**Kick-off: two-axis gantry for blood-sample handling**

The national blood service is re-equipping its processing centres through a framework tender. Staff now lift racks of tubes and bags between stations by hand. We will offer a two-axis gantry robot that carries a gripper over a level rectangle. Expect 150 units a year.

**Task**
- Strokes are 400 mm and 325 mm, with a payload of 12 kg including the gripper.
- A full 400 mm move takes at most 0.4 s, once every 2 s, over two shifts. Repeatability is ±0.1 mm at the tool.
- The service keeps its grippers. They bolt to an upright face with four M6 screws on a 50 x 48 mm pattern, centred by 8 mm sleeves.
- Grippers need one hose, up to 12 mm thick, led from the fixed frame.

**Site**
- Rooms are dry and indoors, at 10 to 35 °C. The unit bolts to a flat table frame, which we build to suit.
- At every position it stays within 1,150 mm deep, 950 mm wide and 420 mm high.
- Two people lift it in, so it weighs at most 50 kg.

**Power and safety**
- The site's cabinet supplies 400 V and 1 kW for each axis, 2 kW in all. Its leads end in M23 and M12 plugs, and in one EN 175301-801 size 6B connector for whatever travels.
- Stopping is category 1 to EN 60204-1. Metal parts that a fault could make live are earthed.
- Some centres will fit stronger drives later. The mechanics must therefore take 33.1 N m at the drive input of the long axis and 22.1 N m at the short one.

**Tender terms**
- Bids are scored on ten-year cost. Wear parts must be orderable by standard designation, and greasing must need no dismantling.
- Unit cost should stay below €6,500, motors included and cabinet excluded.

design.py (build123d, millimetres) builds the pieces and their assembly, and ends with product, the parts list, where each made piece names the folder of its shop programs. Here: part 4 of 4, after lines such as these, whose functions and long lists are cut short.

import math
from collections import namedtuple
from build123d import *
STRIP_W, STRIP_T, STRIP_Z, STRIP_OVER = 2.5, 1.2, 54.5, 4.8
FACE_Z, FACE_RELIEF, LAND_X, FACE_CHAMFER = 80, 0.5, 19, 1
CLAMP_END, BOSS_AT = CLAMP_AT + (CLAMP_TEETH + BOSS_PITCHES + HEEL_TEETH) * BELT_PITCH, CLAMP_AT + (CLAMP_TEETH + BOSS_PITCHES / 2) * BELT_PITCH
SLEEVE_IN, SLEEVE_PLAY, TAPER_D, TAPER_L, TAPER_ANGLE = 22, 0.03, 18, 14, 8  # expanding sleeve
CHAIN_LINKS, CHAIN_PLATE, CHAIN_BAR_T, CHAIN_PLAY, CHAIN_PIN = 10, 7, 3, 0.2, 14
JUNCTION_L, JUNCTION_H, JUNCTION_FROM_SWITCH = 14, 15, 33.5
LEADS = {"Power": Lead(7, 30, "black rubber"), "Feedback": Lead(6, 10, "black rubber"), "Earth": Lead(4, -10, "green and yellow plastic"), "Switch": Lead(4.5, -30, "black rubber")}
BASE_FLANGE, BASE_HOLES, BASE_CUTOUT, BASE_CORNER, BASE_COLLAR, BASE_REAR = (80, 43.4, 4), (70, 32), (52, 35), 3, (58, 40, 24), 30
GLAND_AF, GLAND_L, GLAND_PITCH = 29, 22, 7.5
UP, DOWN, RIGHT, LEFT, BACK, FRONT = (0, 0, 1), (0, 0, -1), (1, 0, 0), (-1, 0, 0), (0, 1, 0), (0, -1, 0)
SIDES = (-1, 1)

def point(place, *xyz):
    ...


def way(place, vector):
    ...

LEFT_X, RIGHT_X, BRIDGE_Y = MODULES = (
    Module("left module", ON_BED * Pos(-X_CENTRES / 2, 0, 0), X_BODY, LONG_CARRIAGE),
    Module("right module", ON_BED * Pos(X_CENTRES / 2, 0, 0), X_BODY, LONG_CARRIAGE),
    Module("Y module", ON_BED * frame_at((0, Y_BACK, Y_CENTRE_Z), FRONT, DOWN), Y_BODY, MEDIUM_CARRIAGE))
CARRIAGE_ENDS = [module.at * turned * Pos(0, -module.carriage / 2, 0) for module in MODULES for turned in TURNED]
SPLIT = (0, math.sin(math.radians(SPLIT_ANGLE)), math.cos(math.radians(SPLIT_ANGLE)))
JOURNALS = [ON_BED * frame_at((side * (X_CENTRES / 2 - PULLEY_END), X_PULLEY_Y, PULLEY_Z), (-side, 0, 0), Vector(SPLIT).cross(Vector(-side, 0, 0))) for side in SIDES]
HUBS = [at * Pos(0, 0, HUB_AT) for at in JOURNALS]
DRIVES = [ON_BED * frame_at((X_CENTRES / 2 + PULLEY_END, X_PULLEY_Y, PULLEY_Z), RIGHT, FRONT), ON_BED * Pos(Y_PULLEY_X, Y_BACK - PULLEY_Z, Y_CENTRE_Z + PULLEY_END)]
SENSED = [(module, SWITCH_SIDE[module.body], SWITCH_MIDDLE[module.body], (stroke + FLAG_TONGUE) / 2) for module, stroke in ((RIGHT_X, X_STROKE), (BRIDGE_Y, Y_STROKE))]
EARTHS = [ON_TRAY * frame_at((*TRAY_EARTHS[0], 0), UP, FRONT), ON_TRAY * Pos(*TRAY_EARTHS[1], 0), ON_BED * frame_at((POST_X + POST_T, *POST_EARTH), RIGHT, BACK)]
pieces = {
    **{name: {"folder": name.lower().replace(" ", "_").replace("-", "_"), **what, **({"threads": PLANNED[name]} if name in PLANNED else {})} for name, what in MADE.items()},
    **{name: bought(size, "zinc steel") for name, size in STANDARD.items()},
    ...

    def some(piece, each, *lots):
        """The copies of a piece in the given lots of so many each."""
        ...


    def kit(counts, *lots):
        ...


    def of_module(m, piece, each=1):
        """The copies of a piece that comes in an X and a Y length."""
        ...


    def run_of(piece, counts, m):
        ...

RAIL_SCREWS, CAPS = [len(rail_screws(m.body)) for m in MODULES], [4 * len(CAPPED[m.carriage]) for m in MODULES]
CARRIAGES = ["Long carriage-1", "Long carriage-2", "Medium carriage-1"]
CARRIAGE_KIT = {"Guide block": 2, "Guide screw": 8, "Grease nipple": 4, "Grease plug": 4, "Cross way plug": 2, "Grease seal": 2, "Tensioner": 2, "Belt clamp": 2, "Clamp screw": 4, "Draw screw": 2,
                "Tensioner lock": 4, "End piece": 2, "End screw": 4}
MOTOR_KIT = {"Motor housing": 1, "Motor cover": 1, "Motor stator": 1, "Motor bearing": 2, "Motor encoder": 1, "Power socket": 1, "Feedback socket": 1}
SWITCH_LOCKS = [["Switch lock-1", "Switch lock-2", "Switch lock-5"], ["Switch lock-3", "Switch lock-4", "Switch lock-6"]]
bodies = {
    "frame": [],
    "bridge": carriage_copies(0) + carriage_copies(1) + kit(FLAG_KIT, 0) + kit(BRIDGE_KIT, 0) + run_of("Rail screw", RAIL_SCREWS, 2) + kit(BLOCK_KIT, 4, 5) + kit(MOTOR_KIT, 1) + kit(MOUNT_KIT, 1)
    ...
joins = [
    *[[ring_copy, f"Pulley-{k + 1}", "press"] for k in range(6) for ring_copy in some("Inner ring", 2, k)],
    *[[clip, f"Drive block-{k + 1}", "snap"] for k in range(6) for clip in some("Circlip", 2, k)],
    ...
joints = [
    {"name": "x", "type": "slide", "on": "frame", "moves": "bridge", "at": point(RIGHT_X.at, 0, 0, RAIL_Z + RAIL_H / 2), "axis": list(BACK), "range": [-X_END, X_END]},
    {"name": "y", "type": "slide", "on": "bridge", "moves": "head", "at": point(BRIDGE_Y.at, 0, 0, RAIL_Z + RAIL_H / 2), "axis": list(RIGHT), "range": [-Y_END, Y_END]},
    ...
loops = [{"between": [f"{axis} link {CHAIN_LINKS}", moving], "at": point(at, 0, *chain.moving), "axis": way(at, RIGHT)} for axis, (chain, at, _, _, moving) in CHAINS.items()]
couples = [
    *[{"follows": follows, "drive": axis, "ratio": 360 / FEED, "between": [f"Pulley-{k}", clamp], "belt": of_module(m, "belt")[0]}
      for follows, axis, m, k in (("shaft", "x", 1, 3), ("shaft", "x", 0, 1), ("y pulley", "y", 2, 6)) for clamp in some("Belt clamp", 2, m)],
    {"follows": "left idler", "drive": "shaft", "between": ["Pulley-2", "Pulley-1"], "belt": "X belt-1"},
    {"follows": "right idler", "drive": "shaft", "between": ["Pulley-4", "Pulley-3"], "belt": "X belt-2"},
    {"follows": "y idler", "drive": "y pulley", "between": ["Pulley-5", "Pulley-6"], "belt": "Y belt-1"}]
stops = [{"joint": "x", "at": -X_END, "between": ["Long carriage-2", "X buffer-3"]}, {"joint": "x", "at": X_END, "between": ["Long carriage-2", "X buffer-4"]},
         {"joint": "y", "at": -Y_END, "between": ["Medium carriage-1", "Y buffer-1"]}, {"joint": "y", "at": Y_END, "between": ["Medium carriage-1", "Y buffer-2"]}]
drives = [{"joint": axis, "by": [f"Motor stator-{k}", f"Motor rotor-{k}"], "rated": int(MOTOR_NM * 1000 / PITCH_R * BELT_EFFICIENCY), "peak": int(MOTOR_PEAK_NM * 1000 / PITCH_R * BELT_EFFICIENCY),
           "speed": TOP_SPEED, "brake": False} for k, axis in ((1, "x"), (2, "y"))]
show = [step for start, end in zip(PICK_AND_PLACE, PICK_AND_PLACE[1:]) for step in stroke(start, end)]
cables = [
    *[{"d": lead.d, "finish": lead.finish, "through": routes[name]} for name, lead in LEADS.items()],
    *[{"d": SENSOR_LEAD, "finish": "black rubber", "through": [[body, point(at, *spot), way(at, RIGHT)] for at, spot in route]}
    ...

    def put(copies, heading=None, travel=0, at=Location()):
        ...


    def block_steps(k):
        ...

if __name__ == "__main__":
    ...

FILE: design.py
    def belt_steps(m):
        """The carriage is pushed aside, and each clamp is closed on its end of the slack belt in the open slot; then the carriage is run over it."""
        at, closed, drawn = MODULES[m].at, [], []
        riding = [CARRIAGES[m]] + run_of("Cap", CAPS, m) + kit({piece: CARRIAGE_KIT[piece] for piece in CARRIAGE_KIT if piece.startswith(("Guide", "Grease", "Cross"))}, m)

        def beside_carriage(copies, k, *also):
            return {**put(copies, UP, 30, at), "aside": {copy: way(CARRIAGE_ENDS[k], (0, CLAMP_END + 5, 0)) for copy in [*riding, *also]}}

        front, rear = ends = 2 * m, 2 * m + 1
        laid = [beside_carriage(f"Belt clamp-{k + 1}", k) for k in ends]
        for k, also in ((front, []), (rear, kit({"Belt clamp": 1, "Tensioner": 1, "Clamp screw": 2}, front))):
            end = CARRIAGE_ENDS[k]
            closed += [beside_carriage(f"Tensioner-{k + 1}", k, *also), beside_carriage(some("Clamp screw", 2, k), k, *also)]
            drawn += [put(f"Draw screw-{k + 1}", FRONT, 30, end), put(some("Tensioner lock", 2, k), FRONT, 20, end), put(f"End piece-{k + 1}", FRONT, 15, end), put(some("End screw", 2, k), FRONT, 22, end)]
        return [*laid, {"put": of_module(m, "belt"), "in_place": "threaded"}, *closed, *drawn]

    def switch_steps(k):
        """Junction and switches drop in at the window and slide along the groove."""
        module, side, _, reach = SENSED[k]
        slides = [(f"Switch junction-{k + 1}", -reach - JUNCTION_FROM_SWITCH - 2.5), (f"Limit switch-{2 * k + 2}", -reach), (f"Limit switch-{2 * k + 1}", reach)]
        return [*[{"put": [copy], "path": [way(module.at, (0, along, 0)), way(module.at, (side * 12, 0, 0))]} for copy, along in slides], put(SWITCH_LOCKS[k], (side, 0, 0), 12, module.at),
                put(f"{'XY'[k]} slot cover-1", (side, 0, 0), 8, module.at), *[put(some(piece, each, k), (side, 0, 0), 12, module.at) for piece, each in (("Flag shim", 2), ("Flag", 1), ("Flag screw", 2))]]

    def module_steps(m, nuts, sensed=None):
        module, at = MODULES[m], MODULES[m].at
        return {"group": module.name, "steps": [
            put(of_module(m, "body")), put(of_module(m, "threaded bar"), BACK, module.body, at), put(of_module(m, "rail"), UP, 45, at), put(run_of("Rail screw", RAIL_SCREWS, m), UP, 55, at),
            put(some("Guide block", 2, m), BACK, module.body, at),
            {"group": f"carriage {m + 1}", "steps": [put(CARRIAGES[m]), put(some("Grease plug", 4, m), DOWN, 6, at), put(some("Cross way plug", 2, m), LEFT, 6, at), put(some("Grease seal", 2, m), DOWN, 4, at)]},
            put(f"@carriage {m + 1}", UP, 35, at), put(some("Guide screw", 8, m), UP, 40, at), put(run_of("Cap", CAPS, m), UP, 5, at),
            *[put(some("Grease nipple", 4, m)[pick], (side_x, 0, 0), 12, at) for pick, side_x in ((slice(0, 4, 3), -1), (slice(1, 3), 1))],
            put(nuts, FRONT, module.body, at), put(of_module(m, "strip", 2), BACK, module.body + 2 * STRIP_OVER, at),
            *block_steps(2 * m), *block_steps(2 * m + 1), *belt_steps(m), *(switch_steps(sensed) if sensed is not None else [])]}

    def expander_steps(name, k, cone_k, bolt, at):
        return [{"group": f"{name} {k}".lower(), "steps": [put(f"{name}-{k}"), put(f"Cone-{cone_k}", DOWN, 15, at), put(f"{bolt}-{k}", UP, 55, at)]},
                {"put": [f"@{name} {k}".lower()], "path": [way(at, (0, 0, SLEEVE_IN + 5)), [0, -60, 0]]}]

    def drive_steps(k):
        at = DRIVES[k]
        return [*expander_steps("Expanding hub", k + 1, k + 3, "Hub bolt", at), put(f"Motor spider-{k + 1}", UP, 20, at), put(f"Coupling housing-{k + 1}", UP, 30, at),
                put(f"Motor plate-{k + 1}", UP, 10, at), put(some("Plate screw", 4, k), UP, 70, at),
                {"group": f"motor {k + 1}", "steps": [put(kit(MOTOR_KIT, k) + [f"Motor rotor-{k + 1}"]), put(f"Motor hub-{k + 1}", DOWN, 30, at), put(f"Motor hub screw-{k + 1}", LEFT, 30, at)]},
                put(f"@motor {k + 1}", UP, 60, at), *([put(some("Lead clip", 2, 0), RIGHT, 20), put("Switch clip-1", BACK, 20)] if k else []), put(some("Motor screw", 4, k), UP, 30, at)]

    def earth_steps(k):
        washers = some("Earth washer", 2, k)
        return [put(copy, UP, 20, EARTHS[k]) for copy in (washers[0], f"Earth lug-{k + 1}", washers[1], f"Earth screw-{k + 1}")]

    def chain_steps(axis, lot):
        return [put(f"{axis} fixed bracket-1", UP, 30), put(some("Fixed bracket screw", 2, lot), UP, 15), put(f"{axis} moving bracket-1", DOWN, 20), put(some("Moving bracket screw", 2, lot), DOWN, 18)]

    order = [
        module_steps(0, some("Spacer stud", 4, 0)), put("@left module"),
        *[{"group": f"spacer {k + 1}", "steps": [put(f"Spacer-{k + 1}"), put(some("Spacer nut", 2, k, k + 2), DOWN, 35)]} for k in range(2)], put("@spacer 1", RIGHT, 30), put("@spacer 2", RIGHT, 30),
        module_steps(1, some("Spacer stud", 4, 1) + some("T-nut M6", 3, 0), 0), put("@right module", RIGHT, 30), put(some("Spacer lock", 8, 0), UP, 25),
        *expander_steps("Journal", 1, 1, "Journal bolt", JOURNALS[0]), *expander_steps("Journal", 2, 2, "Journal bolt", JOURNALS[1]),
        {"group": "synchronous shaft", "steps": [put("Shaft tube-1"), *[put(f"{piece}-{k + 1}", DOWN, 30, HUBS[k]) for k in range(2) for piece in ("Tube hub", "Shaft spider", "Clamp hub")]]},
        put("@synchronous shaft", SPLIT, 60), put(some("Half shell", 2, 0), FRONT, 20, HUBS[0]), put(some("Shell screw", 4, 0), FRONT, 25, HUBS[0]),
        put(some("Sleeve", 4, 0), UP, 8), put(some("Adapter angle", 2, 0), UP, 10), put(some("Front adapter screw", 4, 0), UP, 25),
        *[{"put": some("Rear adapter screw", 4, 0)[k::2], "path": [[0, 0, 22], [side * 15, 0, 0]]} for k, side in enumerate(SIDES)],
        module_steps(2, some("T-nut M5", 10, 0) + ["T-nut M5-13"], 1), put("@Y module", UP, 70), put("Tray support-1", BACK, 15), put(some("Washer", 7, 0)[2:], BACK, 80), put(some("Module screw", 10, 0), BACK, 80),
        put(kit({"Sensor plug": 1, "Sensor plug nut": 1}, 0), DOWN, 15), put("Beam clip-1", BACK, 10), put("Clip screw-1", BACK, 15),
        put("T-nut M5-11", LEFT, 30), put("T-nut M5-12", RIGHT, 30), put("Y tray-1", UP, 30), put(some("Y tray screw", 3, 0), UP, 20),
        *drive_steps(0), *drive_steps(1),
        {"group": "panel", "steps": [put("Socket panel-1"), put("Base socket-1", FRONT, BASE_REAR + GLAND_L + 5), put(some("Socket screw", 2, 1, 2), FRONT, 45)]},
        {"group": "tray", "steps": [put("X tray-1"), put("@panel", UP, 45), put(some("Socket screw", 2, 0), UP, 60), *earth_steps(0), *earth_steps(1)]},
        put(some("Stand-off", 3, 0), RIGHT, 15), put("@tray", RIGHT, 15), put(some("X tray screw", 3, 0), RIGHT, 45),
        put("X post-1", RIGHT, 10), put(some("X post washer", 2, 0), RIGHT, 8), put(some("X post screw", 2, 0), RIGHT, 25), *earth_steps(2),
        put("X arm-1", RIGHT, 10), put(some("Washer", 2, 0), LEFT, 8), put(some("X arm screw", 2, 0), LEFT, 25),
        put(some("Sleeve", 2, 2), FRONT, 8), put("Y post-1", FRONT, 10), put("Y arm-1", UP, 25), put(some("Y post screw", 4, 0), FRONT, 35),
        *chain_steps("X", 0), *chain_steps("Y", 1),
        *[{"put": [f"{axis} chain link-{k}"], "in_place": "opened"} for axis in "XY" for k in range(1, CHAIN_LINKS + 1)],
        *[put(kit({"Motor plug": 1, "Plug nut": 1}, k), FRONT, 15) for k in range(2)], *[{"put": some(f"{name} tie", 2, 0), "in_place": "tied"} for name in LEADS]]

    product = {
        "name": "Two-axis belt gantry, 60 mm size, strokes 400 x 325",
        "yearly": 150,
        "pieces": pieces, "bodies": bodies, "joins": joins, "joints": joints, "loops": loops, "couples": couples, "stops": stops, "drives": drives,
        "tools": [{"on": "Medium carriage-1", "at": point(BRIDGE_Y.at, 0, 0, FACE_Z), "payload_kg": 12}],
        "cables": cables, "order": order, "show": show,
        "stands": False, "mounted": ["X body-1", "X body-2"],
        "spec": {
            "grams": 41000,
            "volts": 400, "watts": 2000,
            "mates": [["Power socket-1", "M23x1"], ["Feedback socket-1", "M23x1"], ["Switch junction-1", "M12x1"], ["Base socket-1", "EN 175301-801 size 6B"]],  # for the leads from the user's cabinet
            "loads": [{"on": "Medium carriage-1", "newtons": 120, "way": list(DOWN), "at": point(BRIDGE_Y.at, 0, 0, FACE_Z)},
                      {"joint": "shaft", "newton_metres": 33.1}, {"joint": "y pulley", "newton_metres": 22.1}]}}
